Phone refurbishers receive handsets whose glass is scratched but sound. Grinding the scratches out by hand is slow, and the result varies with the operator. They need a free-standing polishing machine that works a batch of phones and loose cover glasses with a dry rotating abrasive pad while the operator prepares the next batch.

The machine stands in an ordinary workshop. It is rolled into place and must then stand firm. The air around the work carries abrasive dust. The operator teaches the paths, loads the work by hand and changes pads from the front. An emergency stop must cut all motion, and the polishing head must not drop when power fails. The electrics may be opened for service by people who are not electricians.

| Item | Target or limit |
|---|---|
| Yearly volume | 200 machines |
| Phones, glass up | 67 × 138 × 7.1 mm and 71.5 × 146.7 × 7.4 mm |
| Loose cover glass | 71.5 × 146.7 × 0.8 mm |
| Corners of the work | radius 9 mm or more |
| Load | at least 4 pieces, kinds mixed |
| Pads already in use | 75 mm diameter, 8 mm shank |
| Pad speed | at least 2,500 rpm |
| Force on the glass | at most 40 N |
| Feed over the glass | at least 80 mm/s |
| Change of pad height over the work area through sag | at most 0.3 mm |
| Space, moving parts included, cabinet shut | 1,100 wide × 900 deep × 1,550 mm high |
| Mass | at most 130 kg |
| Supply | 220 V AC, single phase, 700 W continuous |
| Open cabinet | no live mains part within a finger's reach |

---

**What the pad asks of the machine**

The force limit sets the loads. I assume a friction of 0.57 and an effective radius of two thirds of the pad's. At 40 N the torque is then 0.57 × 40 × 0.025 = 0.57 N m, and the sideways drag is at most 0.57 × 40 = 23 N. These are small forces. Stiffness, dust and a safe reach will decide more than strength.

A 75 mm pad is wider than the widest work, 71.5 mm, so one straight stroke along a phone covers its whole width.

**Still work, moving bridge**

A fixed bridge over a sliding table would fit the depth, but its guides and screw would lie under the grinding. I keep the work still and move the bridge front to back (Y), a carriage across it (X) and a slide down (Z). The Y beams then lie 183 mm above the deck and outside the work.

Five places in one row at 79 mm pitch take 394 mm over the largest holders. Two rows would need about 312 mm of depth. To reach their outer corners, the pad's centre would have to travel about 265 mm in Y. With the pad lowered it can travel only 250 mm, so the row wins. X travels 525 mm, Y 360 mm and Z 128 mm.

The last 110 mm of Y carries the chuck out past the front rim, where the pad is changed. A lowered pad would hit the rim there, so the controller allows that stretch only with Z home and the spindle at rest.

**Holding three kinds of work**

The fixture is a 20 mm phenolic laminate board, routed in one set-up. Its pockets are 70 × 140 × 6 mm, and the smaller phone stands 1.1 mm proud. The larger phone does not fit a pocket and the pad cannot enter one, so this phone and the loose glass lie in milled acetal nests that drop into the pockets and stand 8 mm above the board. Three phone nests and two glass nests are stowed in the cabinet.

Beside a nest, a pad centred on a low phone passes with 40 − 37.5 = 2.5 mm to spare. Mixed loads therefore need straight strokes.

**A cabinet that carries the gantry**

The frame is welded from 40 × 40 × 2 mm S235 tube under a 6 mm deck. Its panels and doors are 1.2 mm folded steel. At 200 a year, laser cutting and folding suit, as they need no dedicated dies. Levelling castors of size 60, rated at 250 kg, let it roll and then stand on feet. On a level floor each carries on average 130 / 4 = 33 kg. An ordinary workshop doesn't promise a smooth floor, and if the machine rocks onto two diagonal castors, they take 65 kg each. With bridge and electrics at the rear I allow a fifth more on one castor, which makes 65 × 1.2 = 78 kg. Size 40, rated at 50 kg, would be 28 kg short.

Welding leaves the deck uneven. Shims of 0.1 to 2 mm under the four post feet bring the post caps into one plane within 0.05 mm.

**Keeping the bridge from twisting**

All beams are 20 × 60 mm slotted 6063 extrusion, sawn and drilled. The spindle hangs 209 mm ahead of the X beam's middle, and the weight of carriage and head twists the beam by about 12 N m. I estimate 4,200 N m/rad for the bare beam, which lowers the pad by 12 / 4,200 × 209 = 0.6 mm. That fails.

A solid 60 × 25 mm aluminium bar, bolted along the beam's back with twelve M5 screws, raises the estimate to 27,000 N m/rad and cuts the drop to 0.09 mm. Bending adds little: 100 × 710³ / (48 × 69,000 × 450,000) = 0.02 mm, counting the bar alone. Two guide blocks, 60 mm apart, share the head's moment on the X rail.

**Three screw axes**

Each axis has a 16 mm ball screw, size 15 guides and a NEMA 23 stepper. The lead is 10 mm for X and Y and 5 mm for Z. A preloaded 7001 pair fixes each screw near its motor, and a 6000 bearing floats at the other end.

- **Y** moves about 21 kg. At 1 m/s² it needs 21 N, plus 23 N of drag and perhaps 20 N of friction: 64 N. The motor gives 0.65 × 2π × 0.9 / 0.010 = 370 N.
- **X** moves about 10 kg with the same drive.
- **Z** lifts about 5 kg, or 49 N, against roughly 735 N available. Its screw can be driven backwards by the weight, so the motor carries a 2 N m spring-applied brake.

Y could have a motor on each side, but those must stay in step. I drive the left side only. With the head at the far right, 23 N × 0.625 m = 14 N m tries to skew the bridge. Two left rails, one on top of the beam and one on its inner edge, carry one block each, tied by a side plate.

End plates, saddle, carriage and slide are milled from 6061. Rebates, pins and dowels locate the bearing plates and blocks, so fitters need not align them by eye.

**A slow spindle with torque**

A 200 W high-speed spindle rated at 12,000 rpm gives only 200 / 1,257 = 0.16 N m. A 200 W servo gives 0.64 N m at 3,000 rpm, which covers the 0.57 N m.

The pad's face lies 134 mm below the lower bearing, so drag makes 23 × 0.134 = 3.1 N m of tilt. A separate C45 shaft in two 7003 bearings takes this, and a flexible coupling keeps it off the servo. Both bearings sit in one bore of the housing. Dowels put housing and motor shelf on one line.

The shaft's weakest section is the 10 mm relief above the chuck thread. Drag and a force at the pad's edge give (23 × 93 + 40 × 37.5) / 97 = 38 MPa there. A sharp corner could treble this to 114 MPa, against about 250 MPa for C45 in rotating bending; the chuck's tightening torque, which adds tension, is still to be worked out.

The servo drive signals at 0.5 N m, about 35 N on the pad, and the controller stops the feed and lifts Z.

**Electrics and moving cables**

Drives, supplies and controllers sit on one galvanised plate in the cabinet, with a fan and filter in the rear panel. The doors' gaps of 2 to 4 mm have no seals yet; these must be added to keep dust out. The doors need no key, so every mains terminal is shrouded and the inlet has a boot.

The stop button opens the contactor that feeds the drives. Its second contact, in its own cable, removes the enable signals and closes the brake.

Two drag chains bend at 50 mm, which is 7.7 times the 6.5 mm cables. The spindle cables hang in a free loop between a clamp on the Z beam and a gland in the head's lid.

**Assembly and service**

1. Weld and coat the cabinet, then fit the electrical plate, rim and fixture.
2. Set and shim the posts, then add the Y beams with their rails.
3. Mount the X beam with its bar. Run the bridge to both ends and reset the right beam's screws.
4. Build the Z unit on the bench and hang it on, then add the spindle head.
5. Fit chains, cables, doors and rear panel. Test the stop circuit, then teach the pockets.

The cover's lid comes off separately, and an in-line plug frees the spindle cables.

**Check against the brief**

| Target | Verdict |
|---|---|
| 200 a year | Met: no piece needs dedicated dies or moulds |
| Three kinds of work, corners 9 mm | Met: pockets and two nest types; nest corners are 8 mm |
| 4 mixed pieces | Met: 5, but at most three large phones and two loose glasses at once with the nests supplied |
| Existing pads | Met: chuck takes 1.5 to 10 mm |
| 2,500 rpm | Met: 3,000 rpm |
| 40 N | To be tested: set for 35 N, but lower friction raises the force at the same torque, and below 0.5 / (40 × 0.025) = 0.5 it passes 40 N; the torque must be set from the lowest friction measured, or a force sensor added |
| 80 mm/s | Met: 100 mm/s in X and Y |
| 0.3 mm sag | To be tested: 0.11 mm worked for the bridge, without guides and Y beams |
| Space | Open: about 920 × 815 × 1,400 mm over cables and full travel, to be worked out again with guard and hood |
| 130 kg | Open: 113 kg of pieces and about 2 kg of cables make 115 kg by estimate, which leaves 15 kg for guard and hood; to be worked out again with them and weighed |
| 220 V, 700 W | To be tested: 250 W servo, 398 W motor supply and 38 W logic make about 686 W at assumed efficiencies, still without the guard's lock; the extractor needs a second outlet |
| Stop, and head held | To be tested on each machine: the head puts 49 × 0.005 / (2π) = 0.04 N m on the 2 N m brake, but how long the pad runs on after a stop is still to be worked out |
| Standing firm | Met: the bridge tips with 21 N × 1.1 m = 23 N m, against about 94 × 9.81 × 0.27 = 249 N m from the fixed parts |
| Mains out of reach | Met: shrouds and boot; the terminals are IP20, closed to a 12 mm finger, and the boot's slot is 7 mm wide |

Some weak spots remain. The guide blocks have wipers, but no bellows cover the screws; the dust makes them necessary. There are no limit switches at the far ends, only rubber and urethane stops; each end needs a switch. The front rim is protected from the pad by software alone; a switch must block that stretch of Y unless Z is at home. Two needs are missed, and the machine can't be released without them: a guard round the gantry and dust extraction. The guard has to be worked out within the space allowed, with a door that stays locked until axes and pad stand still and, when open, allows only slow hold-to-run moves with the spindle off. Its lock must then be tested on each machine. Also to be worked out is a hood at the pad, high enough to pass over phones in the neighbouring nests, with a hose that follows the head and leads the dust to an extractor with its own supply, as only 700 − 686 = 14 W is left. The model lacks the guard, its lock, the hood and the extractor. The glass nest has no finger notch, so glass is lifted out with a suction cup. The glass stands only 0.2 mm above this nest, so the soft pad also rubs on the nest's rim and wears it; how long the rim still holds the glass has to be tested.

design.py (build123d, millimetres) builds the pieces and their assembly, and ends with product, the parts list, where each made piece names the folder of its shop programs. Its other words: bodies: what moves as one, the first standing still; joins: how the copies of a body hold; joints: a tree, each at 0 in the pose drawn; stops: copies that meet at the end of a range; loops: pins that close a linkage; couples: gears, screws, belts and cables; cables: drawn only; order: each copy with the way it comes from, and how far; show: about six seconds of the product at work; yearly: how many are made in a year; spec: the ratings, loads, sizes and flows of such a product; drives: what moves each axis; tools: tool points with their payload; tolerances: datums, sizes and fits that matter, by piece. Part 1 of 5:

FILE: design.py
"""Gantry dry polisher for phone glass: a welded cabinet, three ball-screw axes and a servo spindle."""
import math
from collections import defaultdict, namedtuple
from contextlib import contextmanager

from build123d import *


X, Y, Z = Vector(1, 0, 0), Vector(0, 1, 0), Vector(0, 0, 1)
CUT = Mode.SUBTRACT

# ---------------------------------------------------------------- sizes
# Metric screws: ISO 261 pitches, ISO 273 clearance holes, ISO 4762 and ISO 7380 heads (diameter, height, key)
PITCH = {3: 0.5, 4: 0.7, 5: 0.8, 6: 1, 8: 1.25, 12: 1.75}
CLEARANCE = {3: 3.4, 4: 4.5, 5: 5.5, 6: 6.6, 8: 9}
COUNTERBORE = {4: 8, 5: 9.5, 8: 15}
CAP_HEAD = {3: (5.5, 3, 2.5), 4: (7, 4, 3), 5: (8.5, 5, 4), 6: (10, 6, 5)}
BUTTON_HEAD = {3: (5.7, 1.65, 2), 4: (7.6, 2.2, 2.5), 5: (9.5, 2.75, 3), 8: (14, 4.4, 5)}
HEX_NUT = {3: (5.5, 2.4), 4: (7, 3.2), 5: (8, 4.7)}  # ISO 4032: across flats, height
RIVET_NUT = {3: (5, 7), 4: (6, 9), 5: (7, 10)}  # hole, length as set
WASHER, LOCK_WASHER_T, LUG_T, STUD_L, STUD_FLANGE = (4.3, 9, 0.8), 0.5, 1, 8, 1  # ISO 7089, DIN 6798, ring terminal, ISO 13918, all M4
DRILL_POINT = 0.3  # length of a 118 degree point, in diameters
LEAD_IN = 0.5
DOWEL_D, DOWEL_IN, DOWEL_SPARE, DOWEL_LEAD, REAMING = 4, 6, 0.5, 0.3, 0.2  # ISO 2338 m6 in reamed H7 holes
DOWEL_POSITION = 0.018  # zone for the two holes of a pair in the spindle head, so that both pins enter

# Cabinet
WIDTH, DEPTH, HEIGHT = 800, 600, 690
CASTOR_H, CASTOR_PLATE, CASTOR_INSET = 82, 60, 28
PLATE_T, CASTOR_PLATE_T = 6, 8  # deck and castor plates
CASTOR_STEM, CASTOR_STEM_L = 12, 20
TUBE, TUBE_WALL, TUBE_R = 40, 2, 4
DECK_Z = CASTOR_H + HEIGHT
LEG_L = HEIGHT - PLATE_T - CASTOR_PLATE_T
OPEN_W, OPEN_D, OPEN_H = WIDTH - 2 * TUBE, DEPTH - 2 * TUBE, LEG_L - 2 * TUBE
MID_Z = CASTOR_H + CASTOR_PLATE_T + LEG_L / 2
PANEL_T, PANEL_DEEP = 1.2, 20
WELD_GAP = 0.6  # a welded panel is this much smaller than its opening, and is pushed into one corner
DOOR_W, HINGE_GAP, DOOR_GAPS = 355, 4, (2, 3)  # gaps below and above: the door stands on its lower bush
DOOR_H = OPEN_H - sum(DOOR_GAPS)
DOOR_Z = MID_Z + (DOOR_GAPS[0] - DOOR_GAPS[1]) / 2
DOOR_X = OPEN_W / 2 - HINGE_GAP - DOOR_W / 2
PIVOT_IN, DOOR_SWING = 10, 105
PIVOT_X, PIVOT_Y = DOOR_X + DOOR_W / 2 - PIVOT_IN, PIVOT_IN - DEPTH / 2
BUSH_D, BUSH_L, BUSH_BORE, COLLAR_D, COLLAR_T = 8, 6, 5.2, 14, DOOR_GAPS[0]
BUSH_HOLE = BUSH_D + 0.5
STOP_W, STOP_H, STOP_T = 80, 25, 3
BOLT_X, BOLT_D, BOLT_IN, BOLT_STROKE, BOLT_HOLE = 55, 6, 4, 8, 7.5
BOLT_BEVEL, BOLT_LAND = 38, 0.5  # the bevel rises past the rail's face, so the door pushes shut
STAY_W, STAY_T, STAY_ARM, STAY_BEHIND, STAY_PAD, DOOR_PAD_T, FRAME_PAD_T = 15, 2.5, 170, 19, (20, 14), 5, 8
STAY_L = (Vector(STAY_ARM, 0).rotate(Axis.Z, -DOOR_SWING) - Vector(STAY_ARM, STAY_BEHIND)).length
CARRIER_W, CARRIER_T, CARRIER_PITCH = 30, 6, 496
REAR_SCREWS_X, REAR_LAP = (-320, 0, 320), 30
RIM_T, RIM_FRONT_H, RIM_H, RIM_FLANGE, RIM_TAB, RIM_SCREW_IN = 2, 62, 82, 24, 280, 15
RIM_SCREWS_X, RIM_SCREWS_Y = (-300, -100, 100, 300), (-110, 0, 110)

# Door controls: x and z on the cabinet's front
SCREEN_AT, SCREEN, SCREEN_CUT, DISPLAY = (-208, 581), (210, 146), (192, 138), (156, 88)
SWITCH_Z, SWITCH_X0, SWITCH_PITCH, SWITCH_HOLE = 451, -278, 49, 22.3  # IEC 60947-5-1, 22 mm
SWITCHES_AT = [(SWITCH_X0 + k * SWITCH_PITCH, SWITCH_Z) for k in range(4)]
SWITCH_DEEP = 45
SOCKET_AT, SOCKET_CUT, SOCKET_SCREWS = (-308, 687), (18, 11), 25  # D-sub, shell E
PLUG_L = 42
LATCH_AT, LATCH, LATCH_CUT, TONGUE_UP = (49, 414), (28, 82), (24, 76), 16
TONGUE_W, TONGUE_T, TONGUE_PLAY = 20, 4, 0.8
CLAMP_DEEP = 12  # from the door's face to where the panel clamps sit
HOOK_Z, HOOK_H, HOOK_L, HOOK_OUT, HOOK_ANGLE, HOOK_ARM, PEG_ALONG = 790, 30, 58, 8, 75, 28, 12
PENDANT_W, PENDANT_GRIP, PENDANT_L, PENDANT_T, PENDANT_EYE, PENDANT_BOSS, PENDANT_SWING = 108, 76, 212, 30, 50, 10, 11

# Fixture
FIXTURE, FIXTURE_T, FIXTURE_Y, FIXTURE_SCREW_IN = (450, 200), 20, -162, 11
POCKET, POCKET_DEEP, POCKET_R, POCKET_PITCH, POCKETS = (70, 140), 6, 6, 79, 5
POCKETS_X = [(k - (POCKETS - 1) / 2) * POCKET_PITCH for k in range(POCKETS)]
FINGER_D, RELIEF_DEEP = 16, 10
SLIT_W, SLIT_L, SLIT_Y = 3, 30, 19
KEY_RELIEF_AT, KEY_RELIEF_W, KEY_RELIEF_L = (29, 48), 6, 28
PHONE_T, FOAM_SQUEEZE = 7.1, 0.5  # a phone of 67 x 138 lies straight in a pocket and stands 1.1 proud
# A nest drops into a pocket and holds a larger phone, a loose screen or a cover glass above the fixture's top
NEST, NEST_R, NEST_H, NEST_FOOT, NEST_PLAY = (78, 156), 10, 14, POCKET_DEEP + 0.3, 0.4
NEST_RECESS, NEST_RECESS_R, PHONE_RECESS, GLASS_RECESS = (72, 147.2), 8, 5, 0.6  # for work of 71.5 x 146.7; each other type has nests of its own
NEST_STORE_Y = {"Phone nest": 30, "Glass nest": -140}  # between the door stays

# Posts
BEAM_X, POST_Y = 355, 180
POST_L, POST_SCREW = 164, 8
SHIM_T = 1  # nominal: each is chosen from 0.1 to 2, to bring the four post caps into one plane within 0.05
FOOT, FOOT_T, FOOT_HOLES = (70, 60), 10, (54, 44)
POST_CAP_L, POST_CAP_T, POST_CAP_PITCH = 76, 8, 56

# Linear units. In a unit's own frame x lies across the beam, y rises from its back, and z runs from the idle end to the motor.
BEAM_W, BEAM_T, CELL, SLOT_LIP, SLOT_DEEP = 60, 20, 20, 1.8, 6.1
Profile = namedtuple("Profile", "cell core corner slot void")  # stock extrusions, with half a slot and a quarter of a void
BEAM_PROFILE = Profile(CELL, 4.2, 1.5, [(3.1, 0), (3.1, SLOT_LIP), (5.5, SLOT_LIP), (5.5, 3.4), (2.8, SLOT_DEEP)], [(6.1, 2.8), (2.7, 6.2), (2.7, 8.2)])  # 20 x 60, slot 6
POST_PROFILE = Profile(30, 6.8, 2, [(4.1, 0), (4.1, 2.2), (8.2, 2.2), (8.2, 5.2), (4.4, 9)], [(9, 4.4), (4.6, 8.8), (4.6, 12.8)])  # 30 x 60, slot 8
REBATE, KEY_D, KEY_L, KEY_PROUD = 2, 6, 10, 3  # end and motor plates seat on the beam's face by a rebate, and a pin centres them in its middle slot
SPINE_L, SPINE_T, SPINE_PITCH, SPINE_SCREW_PAIRS = 648, 25, 126, 6  # a flat bar along the X beam's back takes the head's torque
LEFT_L, RIGHT_L, CROSS_L, LIFT_L = 530, 480, 760, 300
HIGH, LOW = 66, 42  # the screw's axis over the beam's back: Y and Z, X
END_T, END_OVER, IDLE_H = 12, 20, 50
MOTOR_PLATE_T, MOTOR_OVER = 10, 30
BLOCK_T, COUPLING_ROOM = 20, 62
CAP, CAP_T, CAP_BORE, CAP_HOLES = 38, 4, 22, (26, 30)
CAP_GAP = 0.4  # the bearings stand proud of their bore, so that the cap clamps their outer rings
BLOCK_TOP = BLOCK_T - CAP_GAP
FIXED_BEARING, IDLE_BEARING, SPINDLE_BEARING = (12, 28, 8), (10, 26, 8), (17, 35, 10)  # 7001 pair, 6000, 7003 pair
IDLE_SHOULDER = 3  # how far the screw's thread enters the end plate
SCREW_D, JOURNAL_L, JOURNAL_THREAD, DRIVE_D, DRIVE_L, IDLE_JOURNAL = 16, 36, 14, 10, 15, 11
BALL_CIRCLE, BALL_TRACK = 16.6, 3.3
SPACER_D, SPACER_BORE, SPACER_L = 16.5, 12.1, 8
NUT_D, NUT_FLANGE, NUT_FLATS, NUT_FLANGE_T, NUT_PCD = 28, 48, 40, 10, 38  # DIN 69051 form B
XY_NUT_L, Z_NUT_L = 57, 50
NUT_FLOAT = 0.6  # the nut finds the screw's line before its flange is tightened
BUFFER_D, BUFFER_BORE, BUFFER_L, BUFFER_SPIGOT = 28, 18, 10, 2  # meets the nut's flange 6 past the end of Y and 2 past that of Z
BUMP_D, BUMP_L, BUMP_STUD, BUMP_STUD_L, BUMP_Y = 20, 20, 6, 10, 30  # meets the right beam 5 past the end of X
COUPLING_D, COUPLING_L = 34, 38
MOTOR, MOTOR_HOLES, MOTOR_PILOT, MOTOR_SHAFT, MOTOR_FLANGE_T = 56.4, 47.14, 38.1, 8, 5  # NEMA 23
MOTOR_L, ENCODER_L, BRAKE_D, BRAKE_L, MOTOR_PLUG_AT = 80, 14, 54, 35, (36, 70)
RAIL_W, RAIL_H, RAIL_PITCH, RAIL_SINK = 15, 12.5, 60, 5.3  # size 15 low profile guide
GUIDE_W, GUIDE_H, GUIDE_L, GUIDE_HOLES, GUIDE_FLOOR = 34, 24, 57, 26, 7
Y_RAIL_L, X_RAIL_L, Z_RAIL_L = 440, 720, 200
X_RAIL_IN, X_GUIDES = 9, (-60, 0)  # two blocks share the head's moment
DOWEL_X, BLOCK_DOWEL_Z = (RAIL_W + DOWEL_D) / 2, 4  # dowels through both skins of a beam locate its bearing block and its rail
Y_RAIL_PINS, Z_RAIL_PINS = (45, 410), (30, 190)
SLIDE_L, SLIDE_HOLES = 60, (46, 40)
SLIDE_FOOT = BEAM_T + GUIDE_H
EDGE_GUIDE = BEAM_W / 2 + GUIDE_H  # top of a block that runs on the beam's edge
SADDLE_TOP, SLIDE_TOP = 91, 103
SIDE_PLATE_T, SIDE_PLATE_LOW, SIDE_HOLES, SIDE_HOLES_Y = 8, -10, 20, 73
BRACKET_T, BRACKET_HOLES = 10, (5, 21)
CARRIAGE_BACK, CARRIAGE_FRONT, CARRIAGE_UNDER, CARRIAGE_HOLES = 22, 64, 34, 52
CARRIAGE_RELIEF = (-33, 28)  # corner of the step that clears the guide block
TOP_PLATE_T = 12
SENSOR, SENSOR_HOLES = (28, 18, 11), 14
FLAG_W, FLAG_T, FLAG_TAB, FLAG_SPAN, FLAG_HOLES_Y = 24, 2, 13, (21, 63), (50, 58)  # the tab passes 2 from the sensor

# Where the units stand, and their travel from there
BEAM_Z = DECK_Z + SHIM_T + FOOT_T + POST_L + POST_CAP_T
BEAM_FRONT, BRIDGE_Y, HEAD_X, LIFT_Z, SLIDE_Z = -228, 128, -240, 975, 1135
CROSS_END, CROSS_BACK = BEAM_X + BEAM_W / 2, BRIDGE_Y + SLIDE_L / 2
CROSS_Z = BEAM_Z + SADDLE_TOP + BRACKET_T + BEAM_W / 2
LIFT_BACK = CROSS_BACK - CARRIAGE_FRONT
# Z ends with the pad's face 5 below the fixture's top. The controller lets Y pass -190 only with Z at home and the spindle at rest:
# the last of the stroke brings the chuck out over the front rim, where the pad is changed.
X_RANGE, Y_RANGE, Z_RANGE = (-15, 510), (-300, 60), (-108, 20)
XY_LEAD, Z_LEAD = 10, 5

# Spindle head, from the spindle's axis at the cover's lower edge
COVER_W, COVER_D, COVER_H, COVER_T = 75, 100, 210, 1.5
HEAD_W, HEAD_BACK, BACK_T, HEAD_DROP = COVER_W - 2 * COVER_T, 52, 12, 115
HEAD_FRONT, BACK_FACE, BACK_H = HEAD_BACK - COVER_D + COVER_T, HEAD_BACK - BACK_T, COVER_H - COVER_T
HOUSING_H, HOUSING_LIP, HOUSING_GAP_D, HOUSING_CORNER = 40, 4, 26, (4.5, 19.5)  # its floor closes the cover from below
HOUSING_RELIEF = (-31, 13)  # corner of the step that clears the cover's rivet nuts
HOUSING_TOP = HOUSING_H - CAP_GAP
SPINDLE_CAP, SPINDLE_CAP_BORE, SPINDLE_CAP_HOLES = 50, 30, 36
SPINDLE_SPACER_L = HOUSING_H - HOUSING_LIP - 2 * SPINDLE_BEARING[2]
INNER_SPACER, OUTER_SPACER = (17.1, 21), (30, 34.9)
SPACER_MATCH = 0.004  # plus or minus on the length of both spacers, which sets the bearings' preload
SHELF_Z, SHELF_T, SHELF_FRONT = 101, 12, -33
SERVO, SERVO_L, SERVO_PCD, SERVO_PILOT, SERVO_SHAFT, SERVO_FLANGE_T = 60, 85, 70, 50, 14, 7  # 60 mm servo flange
NOSE_THREAD, NOSE_PITCH, NOSE_L, NOSE_Z, COLLAR, COLLAR_TOP = 12, 1.25, 14, -32, 25, 2  # chuck mount M12 x 1.25
SEAT_TOP, THREAD_TOP, SHAFT_TOP, RELIEF_W, NOSE_RELIEF_D, NUT_RELIEF_D = 38, 52, 82, 3, 10, 15.4
FLATS, FLATS_L = 22, 12  # for a spanner, while lock nut and chuck are tightened
V_RING_D, V_RING_L = 33, 6
CHUCK_D, CHUCK_L, SHANK_D, CHUCK_WEB = 42, 54, 8, (-20, -NOSE_L - 2)
PAD_D, PAD_Z, PAD_FOAM, PAD_H = 75, -125, 9, 37
COVER_SCREWS_Z, COVER_SCREWS_Y, COVER_SCREW_LOW = (20, 100, 185), (-19, 22), 6
COVER_FLANGE, COVER_SEAM, COVER_SEAM_SCREW = 14, 3, 9
LID_SCREW_PITCH, LID_GLAND_Y, LID_GLAND_D, LID_GLAND_H, LID_GLAND_THREAD = 48, 14, 38, 10, 8  # the servo's plug passes the M32 hole and its nut
CONNECTOR_AT, CONNECTOR_TURN, CONNECTOR_L = (29, 17, 241), 30, 90
CONNECTOR_CONTACTS = (37, 53)

# Cable chains, their supports and the conduit
LINK_PITCH, LINK_W, LINK_H, LINK_WALL, CHAIN_R, CHAIN_SEAT = 38, 50, 25, 3, 50, 13.5
CHAIN_END_L, CHAIN_END_HOLES, CHAIN_CLAMP_T = 40, (27, 20), 7
Y_LINKS, Y_CHAIN_X, Y_CHAIN_FIXED, Y_CHAIN_MOVING = 10, -419, -15, BRIDGE_Y - 16
X_LINKS, X_CHAIN_Y, X_CHAIN_FIXED, X_CHAIN_MOVING = 12, CROSS_BACK + SPINE_T + 34, 22, HEAD_X + 38
ANGLE, ANGLE_T = 60, 4
CHAIN_SHELF_Y, CHAIN_SHELF_SCREWS = (-210, 260), (-190, -60, 70, 240)
CHAIN_SHELF_Z = BEAM_Z + BEAM_T - ANGLE
SENSOR_NOTCH, NOTCH_R = (40, 24), 8
CHAIN_BRACKET_T = 4
TRAY_X, TRAY_SCREWS_X = (-CROSS_END, BEAM_X + 3), (-300, -100, 100, 300)
TRAY_Z = CROSS_Z + EDGE_GUIDE + TOP_PLATE_T + CHAIN_BRACKET_T - 2 * CHAIN_R - ANGLE_T
CONDUIT_D, CONDUIT_BORE, CONDUIT_R, CONDUIT_THREAD, GLAND_THREAD = 34, 27, 50, 32, 25
MOTOR_CABLE, SENSOR_CABLE, EARTH_CORE, SERVO_CABLE_PITCH = 6.5, 3.5, 3, 7.2
LANES = {"X motor": (MOTOR_CABLE, -14.5, 0), "Z motor": (MOTOR_CABLE, -7.5, 0), "servo": (MOTOR_CABLE, -0.5, 0), "encoder": (MOTOR_CABLE, 6.5, 0),
         "brake": (SENSOR_CABLE, 12, -2), "Z home": (SENSOR_CABLE, 12, 2), "X home": (SENSOR_CABLE, 16, 2),
         "bridge earth": (EARTH_CORE, 16, -2), "carriage earth": (EARTH_CORE, 16, -6)}  # in a chain: diameter, across, up
LOOP_CLAMP_Z, LOOP_CLAMP_X, LOOP_CLAMP_T, LOOP_CLAMP_H = 1238, 15, 2.5, 11  # on the Z beam's back
SHELF_EARTH, TRAY_EARTH, CARRIAGE_EARTH = (100, 54), (-280, 54), (-12, 16)
CONDUIT_Y, CONDUIT_Z, BUNDLE_Y, BUNDLE_Z = 190, 568, 236, 604

# Electrics: x and z of each unit's middle
BACKPLATE, BACKPLATE_T, BACKPLATE_X = (540, 520), 2, -75
BACKPLATE_Y = OPEN_D / 2 - BACKPLATE_T
DUCT, DUCT_L, DUCT_SLOT, DUCT_PITCH, DUCT_X, UPPER_DUCT, LOWER_DUCT = 40, 500, 14, 20, -80, 475, 295
DRIVERS_AT, SERVO_DRIVE_AT, CONTROLLER_AT = [(-280, 580), (-220, 580), (-160, 580)], (-80, 578), (70, 580)
SUPPLY_48_AT, SUPPLY_24_AT, BOARD_AT = (-225, 385), (-30, 385), (115, 385)
SUPPLY_48, SUPPLY_24 = (215, 115), (129, 97)
DIN_AT, DIN_L, DIN_H = (-130, 225), 360, 7.5  # EN 60715 rail, 35 x 7.5
FUSES_X, PLC_X, CONTACTOR_X, BREAKER_X, EARTH_BLOCK_X, FILTER_AT = -260, -160, -60, 0, 35, (110, 225)
EARTH_AT, BOND_AT, LINK_AT = (170, 225), (158, 202), (60, 202)
FLOOR_Z, FLOOR_DUCT_X = MID_Z - OPEN_H / 2 - TUBE_R, -314
FLOOR_EARTH, FLOOR_STRAP, DOOR_STRAP, CLIP_Z = (158, 170), (270, -215), (325, 230), 330
BOARD, BOARD_T, STANDOFF_L = (130, 70), 1.6, 10
BOARD_POSTS = [(-60, -30), (60, -30), (60, 30), (-60, 30), (-6, 16), (5, -24)]
BOARD_TERMINALS = {"brake": (-48, 1), "X home": (-33, 1), "Y home": (-15, 1), "Z home": (3, 1), "controller": (29, 1),
                   "supply": (-35, -1), "interlock": (-15, -1), "fan": (25, -1)}  # x, and the upper or lower edge
BOARD_TERMINAL_Y = 28
FAN_AT, VENT_AT, INLET_AT, PANEL_EARTH_AT = (275, 580), (275, 280), (275, 420), (320, 360)
FAN, FAN_T, FILTER_T, FAN_HOLES, GRILLE_SLOT, GRILLE_PITCH, GRILLE_SLOTS = 80, 25, 10, 71.5, (60, 5), 8, 8
INLET_CUT, INLET_SCREWS, INLET_DEEP = (27.5, 47.5), 40, 28  # IEC 60320 C14 with switch and fuse
BOOT_DEEP, BOOT_T = 38, 1.2

# ---------------------------------------------------------------- holes
Bore = namedtuple("Bore", "kind size at way depth sink through")


def tapped(m, depth, way, points, through=False):
    return [Bore("tap", m, Vector(p), way, depth, 0, through) for p in points]


def clear(m, depth, way, points, sink=0):
    """Clearance holes for screws of size m, counterbored by sink."""
    return [Bore("clear", m, Vector(p), way, depth, sink, True) for p in points]


def plain(d, depth, way, points):
    return [Bore("plain", d, Vector(p), way, depth, 0, True) for p in points]


def seat(d, depth, way, point, through=True):
    """An H7 bore with a lead-in."""
    return [Bore("seat", d, Vector(point), way, depth, 0, through)]


def reamed(way, points, depth=DOWEL_IN + DOWEL_SPARE, through=False, d=DOWEL_D):
    """H7 holes for dowels."""
    return [Bore("dowel", d, Vector(p), way, depth, 0, through) for p in points]


def facing(holes):
    """The other halves of these dowel holes, in the piece that lies against them."""
    return [h._replace(way=-h.way) for h in holes]


def pair(pitch, middle=0):
    return (middle - pitch / 2, middle + pitch / 2)


def grid(xs, ys, zs):
    xs, ys, zs = (v if isinstance(v, (tuple, list)) else (v,) for v in (xs, ys, zs))
    return [(x, y, z) for x in xs for y in ys for z in zs]


def at(origin, x_dir=X, z_dir=Z):
    return Plane(origin, x_dir, z_dir).location


def moved(place, holes):
    turn = Location((0, 0, 0), place.orientation)
    return [h._replace(at=(place * Pos(h.at)).position, way=(turn * Pos(h.way)).position) for h in holes]


def under(holes, depth, through=False):
    """The tapped holes that lie behind these clearance holes."""
    return [Bore("tap", h.size, h.at + h.way * h.depth, h.way, depth, 0, through) for h in holes]


def riveted(holes, wall):
    """The holes for rivet nuts that lie behind these clearance holes."""
    return [h._replace(kind="rivet") for h in under(holes, wall, True)]


def roomy(holes, play=1.5):
    """Wide holes, which take up the scatter of folding and welding."""
    return [h._replace(kind="plain", size=h.size + play) for h in holes]


CORES = (-CELL, 0, CELL)
OUTER_SLOTS = pair(2 * CELL)

# Cabinet
CASTOR_HOLE = tapped(CASTOR_STEM, CASTOR_PLATE_T, Z, [(CASTOR_PLATE / 2 - CASTOR_INSET,) * 2 + (0,)], True)
PIVOT_SCREWS = clear(5, BUSH_L, -Z, grid(pair(2 * PIVOT_X), PIVOT_IN - TUBE / 2, TUBE / 2 + BUSH_L))
BOLT_KEEPERS = plain(BOLT_HOLE, TUBE_WALL, -Z, grid(pair(2 * BOLT_X), PIVOT_IN - TUBE / 2, TUBE / 2))
BACKPLATE_SCREWS = clear(6, BACKPLATE_T, -Z, grid(pair(BACKPLATE[0] - 30), pair(CARRIER_PITCH), BACKPLATE_T))
CARRIER_TAPS = tapped(6, CARRIER_T, -Z, grid(pair(BACKPLATE[0] - 30, BACKPLATE_X), 0, CARRIER_T / 2), True)
FIXTURE_SCREWS = clear(5, FIXTURE_T, -Z, grid(*(pair(v - 2 * FIXTURE_SCREW_IN) for v in FIXTURE), FIXTURE_T), 5.5)
LONG_RIM_SCREWS = clear(4, RIM_T, -Y, grid(RIM_SCREWS_X, RIM_T, RIM_SCREW_IN))
SIDE_RIM_SCREWS = clear(4, RIM_T, -Y, grid(RIM_SCREWS_Y, RIM_T, RIM_SCREW_IN))
HOOK_SCREWS = clear(4, RIM_T, Z, grid((HOOK_L - 34, HOOK_L - 10), 0, 0))
HOOK_ARM_WAY = Vector(-math.cos(math.radians(HOOK_ANGLE)), 0, math.sin(math.radians(HOOK_ANGLE)))
HOOK_FACE = HOOK_ARM_WAY.cross(Y)
PEG_HOLE = clear(5, RIM_T, -HOOK_FACE, [(Z + HOOK_FACE) * 2 * RIM_T + HOOK_ARM_WAY * PEG_ALONG])

# Posts
POST_CORES = pair(POST_PROFILE.cell)
FOOT_POST_SCREWS = clear(POST_SCREW, FOOT_T, Z, grid(POST_CORES, 0, 0), 4.6)
FOOT_DECK_SCREWS = clear(5, FOOT_T, -Z, grid(*map(pair, FOOT_HOLES), FOOT_T), 4)
CAP_POST_SCREWS = clear(POST_SCREW, POST_CAP_T, -Z, grid(POST_CORES, 0, POST_CAP_T), 4.6)
CAP_BEAM_TAPS = tapped(5, POST_CAP_T, -Z, grid(OUTER_SLOTS, pair(POST_CAP_PITCH), POST_CAP_T), True)
Y_BEAM_SCREWS = clear(5, BEAM_T, -Y, grid(OUTER_SLOTS, BEAM_T, [v for y in pair(2 * POST_Y) for v in pair(POST_CAP_PITCH, y - BEAM_FRONT)]), SLOT_DEEP + 0.4)

# Linear units
END_SCREWS = clear(5, END_T, Z, grid(CORES, BEAM_T / 2, -END_T), 5.5)
MOTOR_PLATE_SCREWS = clear(5, MOTOR_PLATE_T, -Z, grid(CORES, BEAM_T / 2, MOTOR_PLATE_T), 5.2)
END_KEY = reamed(-Z, [(0, BEAM_T - 1, 0)], KEY_L - KEY_PROUD, d=KEY_D)
MOTOR_PLATE_KEY = facing(END_KEY)
BUMP_TAP = tapped(BUMP_STUD, BUMP_STUD_L + 2, X, [(-BEAM_W / 2, BUMP_Y, -END_T / 2)])
SPINE_SCREWS = clear(5, SPINE_T, -Y, grid([(k - (SPINE_SCREW_PAIRS - 1) / 2) * SPINE_PITCH for k in range(SPINE_SCREW_PAIRS)], SPINE_T, OUTER_SLOTS), 5.4)
MOTOR_SCREWS = clear(4, MOTOR_FLANGE_T, -Z, grid(pair(MOTOR_HOLES), pair(MOTOR_HOLES), MOTOR_FLANGE_T))
CAP_SCREWS = clear(4, CAP_T, -Z, grid(*map(pair, CAP_HOLES), CAP_T))
NUT_SCREWS = clear(5, NUT_FLANGE_T, Z, [Vector(NUT_PCD / 2, 0, -NUT_FLANGE_T).rotate(Axis.Z, a) for a in (0, 45, 135, 180, 225, 315)])
SENSOR_SCREWS = clear(4, SENSOR[2], -Z, grid(pair(SENSOR_HOLES), 0, SENSOR[2]))
FLAG_SCREWS = clear(3, FLAG_T, -Z, grid(0, FLAG_HOLES_Y, FLAG_T))
SIDE_GUIDE_SCREWS = clear(4, SIDE_PLATE_T, X, grid(-SIDE_PLATE_T, pair(GUIDE_HOLES, BEAM_T / 2), pair(GUIDE_HOLES)), 4.5)
SIDE_SADDLE_SCREWS = clear(4, SIDE_PLATE_T, X, grid(-SIDE_PLATE_T, pair(SIDE_HOLES, SIDE_HOLES_Y), pair(SIDE_HOLES)), 4.5)
BRACKET_SCREWS = clear(5, BRACKET_T, -Z, grid(*map(pair, SLIDE_HOLES), BRACKET_T), 5.5)
CROSS_BEAM_SCREWS = clear(5, BEAM_T, -Y, grid(OUTER_SLOTS, BEAM_T, [CROSS_END + s * (BEAM_X - v) for s in (-1, 1) for v in BRACKET_HOLES]), SLOT_DEEP + 0.4)
LIFT_BEAM_SCREWS = clear(5, BEAM_T, -Y, grid(OUTER_SLOTS, BEAM_T, pair(CARRIAGE_HOLES, CROSS_Z - LIFT_Z)), SLOT_DEEP + 0.4)
TOP_GUIDE_SCREWS = clear(4, TOP_PLATE_T, X, grid(-TOP_PLATE_T, pair(GUIDE_HOLES, BEAM_T / 2), [z for along in X_GUIDES for z in pair(GUIDE_HOLES, along)]),
                         TOP_PLATE_T - GUIDE_FLOOR)
TOP_CARRIAGE_SCREWS = clear(5, TOP_PLATE_T, X, grid(-TOP_PLATE_T, (CARRIAGE_RELIEF[1] + 9, CARRIAGE_FRONT - 9), OUTER_SLOTS), 5.5)


def rebated(length):
    """A beam that carries a ball screw enters the rebates of both its plates."""
    return (-REBATE, length + REBATE)


def core_taps(span, m=5, depth=17, cores=CORES, y=BEAM_T / 2):
    return tapped(m, depth, Z, grid(cores, y, span[0])) + tapped(m, depth, -Z, grid(cores, y, span[1]))


def block_dowels(length):
    return reamed(Y, grid(pair(2 * DOWEL_X), 0, length - COUPLING_ROOM - BLOCK_T + BLOCK_DOWEL_Z), BEAM_T, True)


def rail_pins(alongs):
    """The rail is pushed against these before it is tightened."""
    return reamed(Y, grid(DOWEL_X, 0, alongs), BEAM_T, True)


def block_screws(length):
    return clear(5, BEAM_T, Y, grid(OUTER_SLOTS, 0, length - COUPLING_ROOM - BLOCK_T / 2), SLOT_DEEP + 0.4)


def rail_screws(length):
    count = (length - 20) // RAIL_PITCH + 1
    return clear(4, RAIL_H, -Z, [((k - (count - 1) / 2) * RAIL_PITCH, 0, RAIL_H) for k in range(count)], RAIL_SINK)


def guide_screws(top):
    """Deep counterbores through a block that sits on a guide; the heads lie below the ball nut."""
    return clear(4, top - SLIDE_FOOT, -Y, grid(pair(GUIDE_HOLES), top, pair(GUIDE_HOLES)), top - SLIDE_FOOT - GUIDE_FLOOR)


def top_taps(top):
    return tapped(5, 13, -Y, grid(pair(SLIDE_HOLES[0]), top, pair(SLIDE_HOLES[1])))


def nut_seat(height):
    return seat(NUT_D + NUT_FLOAT, SLIDE_L, Z, (0, height, -SLIDE_L / 2)) + under(moved(Pos(0, height, -SLIDE_L / 2), NUT_SCREWS), 11.5)


def flag_place(x):
    side = math.copysign(1, x)
    return at((x, 0, 0), Z * -side, X * side)


def flag_taps(x):
    return under(moved(flag_place(x), FLAG_SCREWS), 6)


def end_holes(height):
    return END_SCREWS + END_KEY + seat(IDLE_BEARING[1], END_T, Z, (0, height, -END_T))


def motor_plate_holes(height):
    return (MOTOR_PLATE_SCREWS + MOTOR_PLATE_KEY + seat(MOTOR_PILOT + 0.1, MOTOR_PLATE_T, -Z, (0, height, MOTOR_PLATE_T))
            + under(moved(Pos(0, height, MOTOR_PLATE_T), MOTOR_SCREWS), MOTOR_PLATE_T, True))


def bearing_block_holes(height):
    return (seat(FIXED_BEARING[1], 2 * FIXED_BEARING[2] - CAP_GAP, -Z, (0, height, BLOCK_TOP), False) + plain(CAP_BORE, BLOCK_TOP, -Z, [(0, height, BLOCK_TOP)])
            + under(moved(Pos(0, height, BLOCK_TOP), CAP_SCREWS), 9.5) + tapped(5, 13, Y, grid(OUTER_SLOTS, BEAM_T, BLOCK_T / 2))
            + reamed(Y, grid(pair(2 * DOWEL_X), BEAM_T, BLOCK_DOWEL_Z)))


# Spindle head
BACK_SLIDE_SCREWS = clear(5, BACK_T, Y, grid(pair(SLIDE_HOLES[0]), BACK_FACE, pair(SLIDE_HOLES[1], HEAD_DROP)), 5.5)
BACK_HOUSING_SCREWS = clear(5, BACK_T, -Y, grid(pair(44), HEAD_BACK, pair(20, HOUSING_H / 2)), 5.5)
BACK_SHELF_SCREWS = clear(5, BACK_T, -Y, grid(pair(34), HEAD_BACK, SHELF_Z + SHELF_T / 2), 5.5)
HOUSING_DOWELS = reamed(-Y, grid(pair(44), BACK_FACE, HOUSING_H / 2))  # these put servo and spindle on one line, square to the slide
SHELF_DOWELS = reamed(-Y, grid(pair(54), BACK_FACE, SHELF_Z + SHELF_T / 2))
SLIDE_DOWELS = reamed(-Y, grid(pair(SLIDE_HOLES[0]), SLIDE_TOP, 0))
CHUCK_SCREW = clear(4, CHUCK_WEB[1] - CHUCK_WEB[0], Z, [(0, 0, CHUCK_WEB[0])])  # its finer pitch jams a chuck that starts to unscrew
NOSE_TAP = tapped(4, 12, Z, [(0, 0, NOSE_Z - NOSE_L)])
SPINDLE_CAP_SCREWS = clear(4, CAP_T, -Z, grid(pair(SPINDLE_CAP_HOLES), pair(SPINDLE_CAP_HOLES), CAP_T))
SERVO_SCREWS = clear(5, SERVO_FLANGE_T, -Z, [Vector(SERVO_PCD / 2, 0, SERVO_FLANGE_T).rotate(Axis.Z, a) for a in (45, 135, 225, 315)])
COVER_BACK_SCREWS = [h for s in (-1, 1) for h in clear(3, COVER_T, X * -s, grid(s * COVER_W / 2, HEAD_BACK - BACK_T / 2, COVER_SCREWS_Z))]
COVER_LOW_SCREWS = ([h for s in (-1, 1) for h in clear(3, COVER_T, X * -s, grid(s * COVER_W / 2, COVER_SCREWS_Y, COVER_SCREW_LOW))]
                    + clear(3, COVER_T, Y, [(0, HEAD_BACK - COVER_D, COVER_SCREW_LOW)]))
COVER_SEAM_SCREWS = moved(Pos(0, BACK_T / 2 - COVER_D + COVER_SEAM_SCREW, 0), COVER_BACK_SCREWS)
LID_BACK_SCREWS = clear(3, COVER_T, -Z, grid(pair(LID_SCREW_PITCH), HEAD_BACK - BACK_T / 2, COVER_H))
LID_SEAM_SCREWS = clear(3, COVER_T, -Z, grid(pair(LID_SCREW_PITCH), HEAD_BACK - COVER_D + COVER_SEAM_SCREW, COVER_H))
LID = Pos(0, 0, BACK_H)
COVER_SIDES = [at((x, 0, 0), Y, X) for x in (-COVER_W / 2, HEAD_W / 2)]
COVER_PLACE = at((0, HEAD_BACK - COVER_D, 0), -X, Y)

# Frames of the units and of the pieces that others are drilled from
LEFT = at((-BEAM_X, BEAM_FRONT, BEAM_Z), -X, Y)
RIGHT = at((BEAM_X, BEAM_FRONT, BEAM_Z), -X, Y)
CROSS = at((CROSS_END, CROSS_BACK, CROSS_Z), -Z, -X)
LIFT = at((HEAD_X, LIFT_BACK, LIFT_Z), -X, Z)
SADDLE_ALONG, CARRIAGE_ALONG, SLIDE_ALONG = BRIDGE_Y - BEAM_FRONT, CROSS_END - HEAD_X, SLIDE_Z - LIFT_Z
SADDLE, RISER = LEFT * Pos(0, 0, SADDLE_ALONG), RIGHT * Pos(0, 0, SADDLE_ALONG)
CARRIAGE, SLIDE = CROSS * Pos(0, 0, CARRIAGE_ALONG), LIFT * Pos(0, 0, SLIDE_ALONG)
TOP_PLATE = CARRIAGE * Pos(-EDGE_GUIDE, 0, 0)
HEAD = Pos(HEAD_X, LIFT_BACK - SLIDE_TOP - HEAD_BACK, SLIDE_Z - HEAD_DROP)
DECK = Pos(0, 0, DECK_Z - PLATE_T)
FEET = [Pos(p) for p in grid(pair(2 * BEAM_X), pair(2 * POST_Y), DECK_Z + SHIM_T)]
SPINE = Pos(0, CROSS_BACK, CROSS_Z)
FIXTURE_PLACE = Pos(0, FIXTURE_Y, DECK_Z)
FRONT_RIM, REAR_RIM = at((0, -DEPTH / 2, DECK_Z), -X, Y), at((0, DEPTH / 2, DECK_Z), X, -Y)
LEFT_RIM, RIGHT_RIM = at((-WIDTH / 2, 0, DECK_Z), Y, X), at((WIDTH / 2, 0, DECK_Z), -Y, -X)
HOOK = at((-WIDTH / 2 - RIM_T, -DEPTH / 2 - HOOK_OUT, HOOK_Z), Y, X)
RIM_SCREWS = moved(FRONT_RIM, LONG_RIM_SCREWS) + moved(REAR_RIM, LONG_RIM_SCREWS) + moved(LEFT_RIM, SIDE_RIM_SCREWS) + moved(RIGHT_RIM, SIDE_RIM_SCREWS)
FEET_SCREWS = [h for foot in FEET for h in moved(foot, FOOT_DECK_SCREWS)]

# Chains: x runs from the fixed end toward the bend, z up
Y_CHAIN = at((Y_CHAIN_X, Y_CHAIN_FIXED, CHAIN_SHELF_Z + ANGLE_T + CHAIN_SEAT), -Y, Z)
X_CHAIN = at((X_CHAIN_FIXED, X_CHAIN_Y, TRAY_Z + ANGLE_T + CHAIN_SEAT), X, Z)
Y_REACH, X_REACH = Y_CHAIN_FIXED - Y_CHAIN_MOVING, X_CHAIN_MOVING - X_CHAIN_FIXED
Y_CHAIN_END = Y_CHAIN * at((Y_REACH, 0, 2 * CHAIN_R), -X, -Z)
X_CHAIN_END = X_CHAIN * at((X_REACH, 0, 2 * CHAIN_R), -X, Z)
FIXED_END_SCREWS = clear(4, LINK_WALL, -Z, grid(-CHAIN_END_HOLES[0], pair(CHAIN_END_HOLES[1]), LINK_WALL - CHAIN_SEAT))
MOVING_END_SCREWS = moved(Rot(0, 0, 180), FIXED_END_SCREWS)
CHAIN_SHELF = at((-CROSS_END, 0, CHAIN_SHELF_Z), Y, Z)
TRAY = Pos(0, CROSS_BACK + SPINE_T, TRAY_Z)
SHELF_SCREWS = clear(4, ANGLE_T, -Y, grid(CHAIN_SHELF_SCREWS, ANGLE_T, ANGLE - BEAM_T / 2))
TRAY_SCREWS = clear(5, ANGLE_T, -Y, grid(TRAY_SCREWS_X, ANGLE_T, CROSS_Z - TRAY_Z))
SHELF_MIDDLE = -CROSS_END - Y_CHAIN_X
Y_BRACKET = at((-CROSS_END, BRIDGE_Y, BEAM_Z + SADDLE_TOP + CHAIN_BRACKET_T), -X, -Z)
X_BRACKET = Pos(HEAD_X, CROSS_BACK, CROSS_Z + EDGE_GUIDE + TOP_PLATE_T)
Y_BRACKET_SCREWS = clear(4, CHAIN_BRACKET_T, -X, grid(CHAIN_BRACKET_T, pair(16), 22))
X_BRACKET_SCREWS = clear(4, CHAIN_BRACKET_T, -Z, grid(pair(SLIDE_HOLES[0]), 0, CHAIN_BRACKET_T))
LOOP_CLAMP = at((HEAD_X, LIFT_BACK, LOOP_CLAMP_Z), X, Y)
LOOP_CLAMP_SCREW = clear(4, LOOP_CLAMP_T, -Z, [(0, 0, LOOP_CLAMP_T)])
SHELF_LUG, TRAY_LUG, CARRIAGE_LUG = at((*SHELF_EARTH, ANGLE_T), -Y), at((*TRAY_EARTH, ANGLE_T), Y), Pos(*CARRIAGE_EARTH, CHAIN_BRACKET_T)
LUG_SCREW = clear(4, LUG_T + LOCK_WASHER_T, -Z, [(0, 0, LUG_T + LOCK_WASHER_T)])


# Electrics
def on_front(spot, out=0):
    return at((spot[0], -DEPTH / 2 - out, spot[1]), X, -Y)


def on_rear(spot, out=0):
    return at((spot[0], DEPTH / 2 + PANEL_T + out, spot[1]), -X, Y)


def on_plate(spot, out=0):
    return at((spot[0], BACKPLATE_Y - out, spot[1]), X, -Y)


REAR_PANEL = at((0, DEPTH / 2 + PANEL_T, MID_Z), X, -Y)
LEFT_PANEL, RIGHT_PANEL = (at((side * WIDTH / 2, -WELD_GAP / 2, MID_Z - WELD_GAP / 2), Y * -side, X * -side) for side in (-1, 1))
REAR_PANEL_SCREWS = clear(4, PANEL_T, Z, grid(REAR_SCREWS_X, pair(LEG_L - TUBE), 0))
LEFT_DOOR, RIGHT_DOOR = (at((x, -DEPTH / 2, DOOR_Z), -X, Y) for x in pair(2 * DOOR_X))
ELECTRICAL_PLATE = on_plate((BACKPLATE_X, MID_Z), -BACKPLATE_T)
EAR_T = 3  # mounting ears of the bought units
DRIVER_SCREWS = clear(4, EAR_T, -Z, grid(0, pair(112), EAR_T))
SERVO_DRIVE_SCREWS = clear(4, EAR_T, -Z, grid(0, pair(132), EAR_T))
CONTROLLER_SCREWS = clear(4, EAR_T, -Z, grid(pair(180), pair(80), EAR_T))
FILTER_SCREWS = clear(4, EAR_T, -Z, grid(pair(64), 0, EAR_T))
DUCT_SCREWS = clear(4, 2, -Z, grid(pair(DUCT_L - 100), 0, 2))
DUCT_STUDS = clear(4, 2, Z, [(h.at.X, 0, 0) for h in DUCT_SCREWS])
DIN_SCREWS = clear(4, 1, -Z, grid(pair(DIN_L - 20), 0, 1))
UNIT_SCREWS = [h for spot, holes in [*((s, DRIVER_SCREWS) for s in DRIVERS_AT), (SERVO_DRIVE_AT, SERVO_DRIVE_SCREWS), (CONTROLLER_AT, CONTROLLER_SCREWS),
                                     (FILTER_AT, FILTER_SCREWS), ((DUCT_X, UPPER_DUCT), DUCT_SCREWS), ((DUCT_X, LOWER_DUCT), DUCT_SCREWS), (DIN_AT, DIN_SCREWS)]
               for h in moved(on_plate(spot), holes)]
SUPPLY_48_SCREWS = clear(4, BACKPLATE_T, Z, grid(pair(150), pair(50), -BACKPLATE_T))
SUPPLY_24_SCREWS = clear(3, BACKPLATE_T, Z, grid(pair(105), pair(77), -BACKPLATE_T))
BOARD_SCREWS = clear(3, BOARD_T, -Z, [(*post, BOARD_T) for post in BOARD_POSTS])
STANDOFF_HOLES = moved(on_plate(BOARD_AT), riveted(BOARD_SCREWS, BACKPLATE_T))
PLATE_EARTH_BOLTS = clear(4, BACKPLATE_T, -Y, [on_plate(spot, -BACKPLATE_T).position for spot in (EARTH_AT, BOND_AT, LINK_AT)])
FAN_SCREWS = clear(4, PANEL_T, -Z, grid(pair(FAN_HOLES), pair(FAN_HOLES), PANEL_T))
INLET_BOLTS = clear(3, EAR_T, -Z, grid(pair(INLET_SCREWS), 0, EAR_T))
EARTH_BOLT = clear(4, PANEL_T, -Z, [(0, 0, 0)])
PLUG_SCREWS = clear(3, 5.5, -Z, grid(pair(SOCKET_SCREWS), 0, 5.5))
CLAMP_SCREW = clear(3, 2, Z, [(0, 0, -2)])
SCREEN_CLAMPS = [Location((x, s * (SCREEN_CUT[1] / 2 - 6), -CLAMP_DEEP), (0, 0, 90 * s)) for x in pair(130) for s in (-1, 1)]
LATCH_CLAMPS = [Location((0, s * (LATCH_CUT[1] / 2 - 6), -CLAMP_DEEP), (0, 0, 90 * s)) for s in (-1, 1)]


def behind(holes, depth):
    """The clearance holes that lie behind these."""
    return [h._replace(at=h.at + h.way * h.depth, depth=depth) for h in holes]


def flange_holes(side, *holes):
    """In a door's upper and lower flange, each hole as (diameter, distance from the pivot): pivot, these, and below, room for the stay's screw."""
    return [h for s in (-1, 1) for d, along in ((BUSH_HOLE, 0), *holes, *[(CLEARANCE[6], STAY_ARM)] * (s < 0))
            for h in plain(d, PANEL_T, Y * -s, [(side * (DOOR_W / 2 - PIVOT_IN - along), s * DOOR_H / 2, PIVOT_IN)])]


HOLES = defaultdict(list, {
    "Castor plate": CASTOR_HOLE,
    "Door rail": riveted(PIVOT_SCREWS, TUBE_WALL) + BOLT_KEEPERS,
    "Door pad": tapped(5, DOOR_PAD_T, Z, [(0, 0, 0)], True),
    "Frame pad": tapped(5, FRAME_PAD_T, Z, [(0, 0, 0)], True),
    "Door stay": plain(BUSH_HOLE, STAY_T, Z, [(0, 0, 0)]),
    "Plate carrier": CARRIER_TAPS,
    "Deck": moved(DECK.inverse(), under(RIM_SCREWS + behind(FEET_SCREWS, SHIM_T) + moved(FIXTURE_PLACE, FIXTURE_SCREWS), PLATE_T, True)),
    "Left panel": moved(LEFT_PANEL.inverse(), plain(CONDUIT_THREAD + 0.5, PANEL_T, X, [(-WIDTH / 2, CONDUIT_Y, CONDUIT_Z)])
                        + plain(GLAND_THREAD + 0.5, PANEL_T, X, [(-WIDTH / 2, BUNDLE_Y, BUNDLE_Z)])),
    "Rear rail": riveted(clear(4, PANEL_T, -Y, grid(REAR_SCREWS_X, TUBE / 2 + PANEL_T, 0)), TUBE_WALL),
    "Rear panel": roomy(REAR_PANEL_SCREWS) + moved(REAR_PANEL.inverse(), moved(on_rear(FAN_AT, -PANEL_T), FAN_SCREWS) + moved(on_rear(VENT_AT, -PANEL_T), FAN_SCREWS)
                        + moved(on_rear(INLET_AT), behind(INLET_BOLTS, PANEL_T)) + moved(on_rear(PANEL_EARTH_AT), EARTH_BOLT)),
    "Left door": flange_holes(1, (BOLT_HOLE, PIVOT_X - BOLT_X)) + moved(LEFT_DOOR.inverse(), plain(SWITCH_HOLE, PANEL_T, Y, [on_front(s).position for s in SWITCHES_AT])
                                        + moved(on_front(SOCKET_AT), behind(PLUG_SCREWS, PANEL_T))),
    "Right door": flange_holes(-1),
    "Front rim": roomy(LONG_RIM_SCREWS),
    "Rear rim": roomy(LONG_RIM_SCREWS),
    "Left rim": roomy(SIDE_RIM_SCREWS) + moved(LEFT_RIM.inverse() * HOOK, behind(HOOK_SCREWS, RIM_T)),
    "Right rim": roomy(SIDE_RIM_SCREWS),
    "Pendant hook": HOOK_SCREWS + PEG_HOLE,
    "Electrical plate": roomy(BACKPLATE_SCREWS) + moved(ELECTRICAL_PLATE.inverse(), riveted(UNIT_SCREWS, BACKPLATE_T) + STANDOFF_HOLES + PLATE_EARTH_BOLTS
                                                 + moved(on_plate(SUPPLY_48_AT), SUPPLY_48_SCREWS) + moved(on_plate(SUPPLY_24_AT), SUPPLY_24_SCREWS)),
    "Fixture": FIXTURE_SCREWS,
    "Post": core_taps((0, POST_L), POST_SCREW, 20, POST_CORES, 0),
    "Foot shim": moved(Pos(0, 0, SHIM_T), [h._replace(sink=0) for h in behind(FOOT_DECK_SCREWS, SHIM_T)]),
    "Post foot": FOOT_POST_SCREWS + FOOT_DECK_SCREWS,
    "Post cap": CAP_POST_SCREWS + CAP_BEAM_TAPS,
    "Left beam": core_taps(rebated(LEFT_L)) + block_screws(LEFT_L) + block_dowels(LEFT_L) + rail_pins(Y_RAIL_PINS) + Y_BEAM_SCREWS,
    "Right beam": core_taps((0, RIGHT_L), depth=15) + Y_BEAM_SCREWS,
    "X beam": core_taps(rebated(CROSS_L)) + block_screws(CROSS_L) + block_dowels(CROSS_L) + CROSS_BEAM_SCREWS,
    "X spine": SPINE_SCREWS + under(moved(SPINE.inverse() * TRAY, TRAY_SCREWS), 10),
    "Z beam": core_taps(rebated(LIFT_L)) + block_screws(LIFT_L) + block_dowels(LIFT_L) + rail_pins(Z_RAIL_PINS) + LIFT_BEAM_SCREWS,
    "End plate": end_holes(HIGH),

    "Z end plate": end_holes(HIGH) + BUMP_TAP,
    "X end plate": end_holes(LOW),
    "Idle end plate": END_SCREWS,
    "Motor plate": motor_plate_holes(HIGH),
    "X motor plate": motor_plate_holes(LOW),
    "Bearing block": bearing_block_holes(HIGH),
    "X bearing block": bearing_block_holes(LOW),
    "Bearing cap": CAP_SCREWS + plain(CAP_BORE, CAP_T, Z, [(0, 0, 0)]),
    "Saddle": (nut_seat(HIGH) + guide_screws(SADDLE_TOP) + top_taps(SADDLE_TOP) + flag_taps(BEAM_W / 2)
               + under(moved(Pos(-EDGE_GUIDE, 0, 0), SIDE_SADDLE_SCREWS), 10) + under(moved(SADDLE.inverse() * Y_BRACKET, Y_BRACKET_SCREWS), 8.5)),
    "Side plate": SIDE_GUIDE_SCREWS + SIDE_SADDLE_SCREWS,
    "Riser": guide_screws(SADDLE_TOP) + top_taps(SADDLE_TOP),
    "Beam bracket": BRACKET_SCREWS + tapped(5, BRACKET_T, -Y, grid([s * v for s in (-1, 1) for v in BRACKET_HOLES], SLIDE_L / 2 + BRACKET_T,
                                                                   pair(2 * CELL, BRACKET_T + BEAM_W / 2)), True),
    "Carriage": (nut_seat(LOW) + flag_taps(CARRIAGE_UNDER) + under(moved(CARRIAGE.inverse() * LIFT, LIFT_BEAM_SCREWS), 13)
                 + under(moved(Pos(-EDGE_GUIDE, 0, 0), TOP_CARRIAGE_SCREWS), 11)),
    "Top plate": TOP_GUIDE_SCREWS + TOP_CARRIAGE_SCREWS + under(moved(TOP_PLATE.inverse() * X_BRACKET, X_BRACKET_SCREWS), TOP_PLATE_T, True),
    "Slide": nut_seat(HIGH) + guide_screws(SLIDE_TOP) + top_taps(SLIDE_TOP) + flag_taps(-BEAM_W / 2) + SLIDE_DOWELS,
    "Sensor flag": FLAG_SCREWS,
    "Back plate": (BACK_SLIDE_SCREWS + BACK_HOUSING_SCREWS + BACK_SHELF_SCREWS + under(COVER_BACK_SCREWS + LID_BACK_SCREWS, 6)
                   + facing(HOUSING_DOWELS + SHELF_DOWELS + moved(HEAD.inverse() * SLIDE, SLIDE_DOWELS))),
    "Spindle housing": (seat(SPINDLE_BEARING[1], HOUSING_TOP - HOUSING_LIP, -Z, (0, 0, HOUSING_TOP), False) + plain(HOUSING_GAP_D, HOUSING_TOP, -Z, [(0, 0, HOUSING_TOP)])
                        + under(moved(Pos(0, 0, HOUSING_TOP), SPINDLE_CAP_SCREWS), 9.5) + under(BACK_HOUSING_SCREWS, 11) + under(COVER_LOW_SCREWS, 6) + HOUSING_DOWELS),
    "Spindle cap": SPINDLE_CAP_SCREWS + plain(SPINDLE_CAP_BORE, CAP_T, Z, [(0, 0, 0)]),
    "Motor shelf": (seat(SERVO_PILOT, SHELF_T, -Z, (0, 0, SHELF_Z + SHELF_T)) + under(BACK_SHELF_SCREWS, 11) + SHELF_DOWELS
                    + under(moved(Pos(0, 0, SHELF_Z + SHELF_T), SERVO_SCREWS), SHELF_T, True)),
    "Spindle cover": moved(COVER_PLACE.inverse(), riveted(COVER_SEAM_SCREWS + LID_SEAM_SCREWS, COVER_T) + roomy(COVER_LOW_SCREWS[-1:], 1)),
    "Cover lid": moved(LID.inverse(), roomy(LID_SEAM_SCREWS + LID_BACK_SCREWS, 1) + plain(CONDUIT_THREAD + 0.5, COVER_T, -Z, [(0, LID_GLAND_Y, COVER_H)])),
    "Cover side": moved(COVER_SIDES[1].inverse(), [h for h in roomy(COVER_SEAM_SCREWS + COVER_BACK_SCREWS + COVER_LOW_SCREWS, 1) if h.at.X > 1]),
    "Chain shelf": (SHELF_SCREWS + under(moved(CHAIN_SHELF.inverse() * Y_CHAIN, FIXED_END_SCREWS) + moved(SHELF_LUG, LUG_SCREW), ANGLE_T, True)
                    + plain(CONDUIT_THREAD + 0.5, ANGLE_T, Z, [(CONDUIT_Y, SHELF_MIDDLE, 0)]) + plain(GLAND_THREAD + 0.5, ANGLE_T, Z, [(BUNDLE_Y, SHELF_MIDDLE, 0)])),
    "Chain tray": TRAY_SCREWS + under(moved(TRAY.inverse() * X_CHAIN, FIXED_END_SCREWS) + moved(TRAY_LUG, LUG_SCREW), ANGLE_T, True),
    "Y chain bracket": Y_BRACKET_SCREWS + under(moved(Y_BRACKET.inverse() * Y_CHAIN_END, MOVING_END_SCREWS), CHAIN_BRACKET_T, True),
    "X chain bracket": X_BRACKET_SCREWS + under(moved(X_BRACKET.inverse() * X_CHAIN_END, MOVING_END_SCREWS) + moved(CARRIAGE_LUG, LUG_SCREW), CHAIN_BRACKET_T, True),
})

# ---------------------------------------------------------------- sheet metal
# A sheet lies on z = 0 with its outline anticlockwise. A flange folds up from the edge that starts at that corner, at an inner radius of one thickness.
Sheet = namedtuple("Sheet", "t outline flanges windows", defaults=((), ()))
Flange = namedtuple("Flange", "corner straight angle", defaults=(90,))


def rectangle(xs, ys):
    return [(xs[0], ys[0]), (xs[1], ys[0]), (xs[1], ys[1]), (xs[0], ys[1])]


def pan(width, height, windows=()):
    bend = 2 * PANEL_T
    return Sheet(PANEL_T, rectangle(pair(width - 2 * bend), pair(height - 2 * bend)), [Flange(k, PANEL_DEEP - bend) for k in range(4)], windows)


def lapped_panel(windows):
    """It laps the rails above and below; a flange on each side enters between the legs."""
    x, y = OPEN_W / 2 - 1 - 2 * PANEL_T, OPEN_H / 2 - 2
    side = [(x - 3, -y - REAR_LAP), (x - 3, -y), (x, -y), (x, y), (x - 3, y), (x - 3, y + REAR_LAP)]
    return Sheet(PANEL_T, side + [(-u, -v) for u, v in side], [Flange(k, PANEL_DEEP - 2 * PANEL_T) for k in (2, 8)], windows)


def long_rim(height):
    return Sheet(RIM_T, rectangle(pair(WIDTH - 2 * RIM_T), (2 * RIM_T, height)), [Flange(0, RIM_FLANGE - 2 * RIM_T)])


def side_rim(front):
    """A wall with one tab between two reliefs; its front corner slopes down to the front rim."""
    tab, bend, end, slope = RIM_TAB / 2, 2 * RIM_T, DEPTH / 2, RIM_H - RIM_FRONT_H
    relief = [(tab, bend), (tab, bend + RIM_T), (tab + RIM_T, bend + RIM_T), (tab + RIM_T, 0), (end, 0)]
    sloped, square = [(end, RIM_FRONT_H), (end - slope, RIM_H)], [(end, RIM_H)]
    right, left = (relief + sloped, relief + square) if front > 0 else (relief + square, relief + sloped)
    outline = right + [(-x, y) for x, y in reversed(left)]
    return Sheet(RIM_T, outline, [Flange(len(outline) - 1, RIM_FLANGE - bend)])


def slotted_stay():
    """It turns on the door at x = 0; the far end of its slot meets the bush on the frame when the door is open."""
    half, start, end = STAY_W / 2, STAY_BEHIND - BUSH_D, STAY_L + BUSH_D / 2
    flank = [(-half, -0.4 * half), (-0.4 * half, -half), (end + half, -half), (end + 1.6 * half, -0.4 * half)]
    return Sheet(STAY_T, flank + [(x, -y) for x, y in reversed(flank)], (), [((start + end) / 2, 0, end - start, BUSH_HOLE)])


GRILLES = [(x, z - MID_Z + (k - (GRILLE_SLOTS - 1) / 2) * GRILLE_PITCH, *GRILLE_SLOT) for x, z in (FAN_AT, VENT_AT) for k in range(GRILLE_SLOTS)]
